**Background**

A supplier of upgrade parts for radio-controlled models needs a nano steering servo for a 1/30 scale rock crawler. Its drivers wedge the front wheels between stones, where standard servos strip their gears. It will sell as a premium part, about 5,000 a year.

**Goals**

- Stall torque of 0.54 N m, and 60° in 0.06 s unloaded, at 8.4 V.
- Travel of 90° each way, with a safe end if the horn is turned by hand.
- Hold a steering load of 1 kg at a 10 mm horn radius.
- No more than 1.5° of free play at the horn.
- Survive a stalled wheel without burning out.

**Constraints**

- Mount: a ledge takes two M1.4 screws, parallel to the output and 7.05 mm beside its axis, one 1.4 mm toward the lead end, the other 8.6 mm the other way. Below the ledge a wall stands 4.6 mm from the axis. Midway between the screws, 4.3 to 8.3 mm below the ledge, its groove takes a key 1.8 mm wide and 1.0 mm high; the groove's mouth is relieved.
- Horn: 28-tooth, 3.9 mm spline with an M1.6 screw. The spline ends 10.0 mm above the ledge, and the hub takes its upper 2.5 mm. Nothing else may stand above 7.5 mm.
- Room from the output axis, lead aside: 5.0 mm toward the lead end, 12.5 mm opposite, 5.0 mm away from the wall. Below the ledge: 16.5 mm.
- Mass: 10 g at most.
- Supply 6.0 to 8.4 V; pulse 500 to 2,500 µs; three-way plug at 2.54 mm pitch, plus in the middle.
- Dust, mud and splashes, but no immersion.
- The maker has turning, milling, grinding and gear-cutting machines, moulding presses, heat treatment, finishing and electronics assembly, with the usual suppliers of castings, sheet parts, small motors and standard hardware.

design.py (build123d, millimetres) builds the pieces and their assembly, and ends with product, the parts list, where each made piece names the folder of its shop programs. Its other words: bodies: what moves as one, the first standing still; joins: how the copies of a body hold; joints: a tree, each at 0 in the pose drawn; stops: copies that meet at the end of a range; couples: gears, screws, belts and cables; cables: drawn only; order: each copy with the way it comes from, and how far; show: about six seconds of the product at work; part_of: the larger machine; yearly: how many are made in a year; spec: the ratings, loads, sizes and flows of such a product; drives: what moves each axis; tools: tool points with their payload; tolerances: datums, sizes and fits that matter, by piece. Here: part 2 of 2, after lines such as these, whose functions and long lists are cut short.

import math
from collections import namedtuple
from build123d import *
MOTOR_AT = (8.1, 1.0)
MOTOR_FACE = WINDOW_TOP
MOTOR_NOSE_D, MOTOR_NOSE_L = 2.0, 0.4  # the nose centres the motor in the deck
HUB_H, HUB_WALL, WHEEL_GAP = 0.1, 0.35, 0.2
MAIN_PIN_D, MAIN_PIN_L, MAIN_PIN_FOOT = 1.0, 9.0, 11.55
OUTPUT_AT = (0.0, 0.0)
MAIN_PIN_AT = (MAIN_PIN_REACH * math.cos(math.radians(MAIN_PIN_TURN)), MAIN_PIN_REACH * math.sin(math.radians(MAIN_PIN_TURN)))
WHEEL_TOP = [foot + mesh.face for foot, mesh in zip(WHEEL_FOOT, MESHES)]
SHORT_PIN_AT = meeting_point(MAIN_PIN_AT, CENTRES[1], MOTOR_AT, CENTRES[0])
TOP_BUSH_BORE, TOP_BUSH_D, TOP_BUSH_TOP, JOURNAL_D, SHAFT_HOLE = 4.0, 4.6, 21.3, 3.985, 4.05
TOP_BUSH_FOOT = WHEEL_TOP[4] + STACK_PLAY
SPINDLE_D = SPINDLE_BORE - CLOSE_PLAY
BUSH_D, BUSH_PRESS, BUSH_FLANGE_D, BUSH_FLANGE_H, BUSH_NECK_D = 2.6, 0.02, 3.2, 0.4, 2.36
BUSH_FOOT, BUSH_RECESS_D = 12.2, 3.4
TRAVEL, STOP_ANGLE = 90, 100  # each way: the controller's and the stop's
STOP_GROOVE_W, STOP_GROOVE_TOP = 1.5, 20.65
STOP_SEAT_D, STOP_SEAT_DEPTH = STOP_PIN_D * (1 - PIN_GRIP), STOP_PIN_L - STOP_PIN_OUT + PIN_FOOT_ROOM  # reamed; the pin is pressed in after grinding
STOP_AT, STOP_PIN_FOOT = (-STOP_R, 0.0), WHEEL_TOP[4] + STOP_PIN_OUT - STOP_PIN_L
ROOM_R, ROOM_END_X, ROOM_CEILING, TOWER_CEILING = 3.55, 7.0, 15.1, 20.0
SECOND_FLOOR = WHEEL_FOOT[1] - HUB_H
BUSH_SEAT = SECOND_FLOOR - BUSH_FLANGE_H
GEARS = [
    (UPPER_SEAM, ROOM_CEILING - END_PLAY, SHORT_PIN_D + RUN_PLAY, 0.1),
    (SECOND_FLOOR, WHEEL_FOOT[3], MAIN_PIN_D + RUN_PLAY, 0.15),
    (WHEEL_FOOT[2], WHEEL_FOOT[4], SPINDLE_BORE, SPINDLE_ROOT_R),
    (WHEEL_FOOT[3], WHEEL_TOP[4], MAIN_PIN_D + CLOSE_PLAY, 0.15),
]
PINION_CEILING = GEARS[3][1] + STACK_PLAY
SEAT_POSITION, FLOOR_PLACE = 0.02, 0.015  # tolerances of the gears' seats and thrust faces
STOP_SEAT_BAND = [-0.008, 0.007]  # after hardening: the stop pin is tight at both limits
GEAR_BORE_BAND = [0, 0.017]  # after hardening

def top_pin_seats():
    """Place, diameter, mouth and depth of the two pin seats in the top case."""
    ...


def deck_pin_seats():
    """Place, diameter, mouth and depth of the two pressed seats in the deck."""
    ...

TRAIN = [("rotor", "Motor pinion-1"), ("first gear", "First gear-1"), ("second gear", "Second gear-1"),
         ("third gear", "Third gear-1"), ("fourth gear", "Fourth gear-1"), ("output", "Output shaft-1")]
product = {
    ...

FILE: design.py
    # The seats and bores that set the centre distances, the floors that set the end play and the bushes' pressed rounds are held closer than the rest.
    "tolerances": {
        "Top case": {"features": [
            {"at": [*OUTPUT_AT, STOP_GROOVE_TOP + HUB_H], "d": TOP_BUSH_D, "size": "H7", "position": SEAT_POSITION},
            *[{"at": [*at, mouth + depth / 2], "d": d, "size": "H7", "position": SEAT_POSITION} for at, d, mouth, depth in top_pin_seats()],
            {"at": [MAIN_PIN_AT[0] + MAIN_PIN_D, MAIN_PIN_AT[1], PINION_CEILING], "place": FLOOR_PLACE},
            {"at": [SHORT_PIN_AT[0] + MAIN_PIN_D, SHORT_PIN_AT[1], ROOM_CEILING], "place": FLOOR_PLACE}]},
        "Middle case": {"features": [
            {"at": [*OUTPUT_AT, (BUSH_FOOT + BUSH_SEAT) / 2], "d": BUSH_D, "size": "H7", "position": SEAT_POSITION},
            {"at": [*MOTOR_AT, MOTOR_FACE + MOTOR_NOSE_L / 2], "d": MOTOR_NOSE_D, "size": "H7", "position": SEAT_POSITION},
            *[{"at": [*at, mouth - depth / 2], "d": d, "size": "H7", "position": SEAT_POSITION} for at, d, mouth, depth in deck_pin_seats()],
            {"at": [MAIN_PIN_AT[0] + MAIN_PIN_D, MAIN_PIN_AT[1], SECOND_FLOOR], "place": FLOOR_PLACE}]},
        "Output shaft": {"features": [
            {"at": [*OUTPUT_AT, (TOP_BUSH_FOOT + TOP_BUSH_TOP) / 2], "d": JOURNAL_D, "size": "h6"},
            {"at": [*OUTPUT_AT, WHEEL_TOP[2]], "d": SPINDLE_D, "size": "h6"},
            {"at": [*STOP_AT, WHEEL_TOP[4] - STOP_SEAT_DEPTH / 2], "d": STOP_SEAT_D, "size": STOP_SEAT_BAND}]},
        **{body.capitalize(): {"features": [{"at": [0, 0, (top - foot) / 2], "d": bore, "size": GEAR_BORE_BAND}]}
           for (body, _), (foot, top, bore, _) in zip(TRAIN[1:], GEARS)},
        "Top bush": {"features": [{"at": [0, 0, (TOP_BUSH_TOP - TOP_BUSH_FOOT) / 2], "d": TOP_BUSH_D + BUSH_PRESS, "size": "js7"}]},
        "Bush": {"features": [{"at": [0, 0, (BUSH_FOOT - BUSH_SEAT) / 2], "d": BUSH_D + BUSH_PRESS, "size": "js7"}]},
    },
    "show": [
        {"move": {"output": 35}, "seconds": 0.8},
        {"move": {"output": -35}, "seconds": 1.0},
        {"move": {"output": TRAVEL}, "seconds": 1.4},
        {"move": {"output": -TRAVEL}, "seconds": 1.8},
        {"move": {"output": 0}, "seconds": 1.0},
    ],
    "spec": {"grams": 7.5, "volts": 8.4, "loads": [{"joint": "output", "newton_metres": 0.54}],
             "mates": [["Output shaft-1", "M1.6"]]},
}
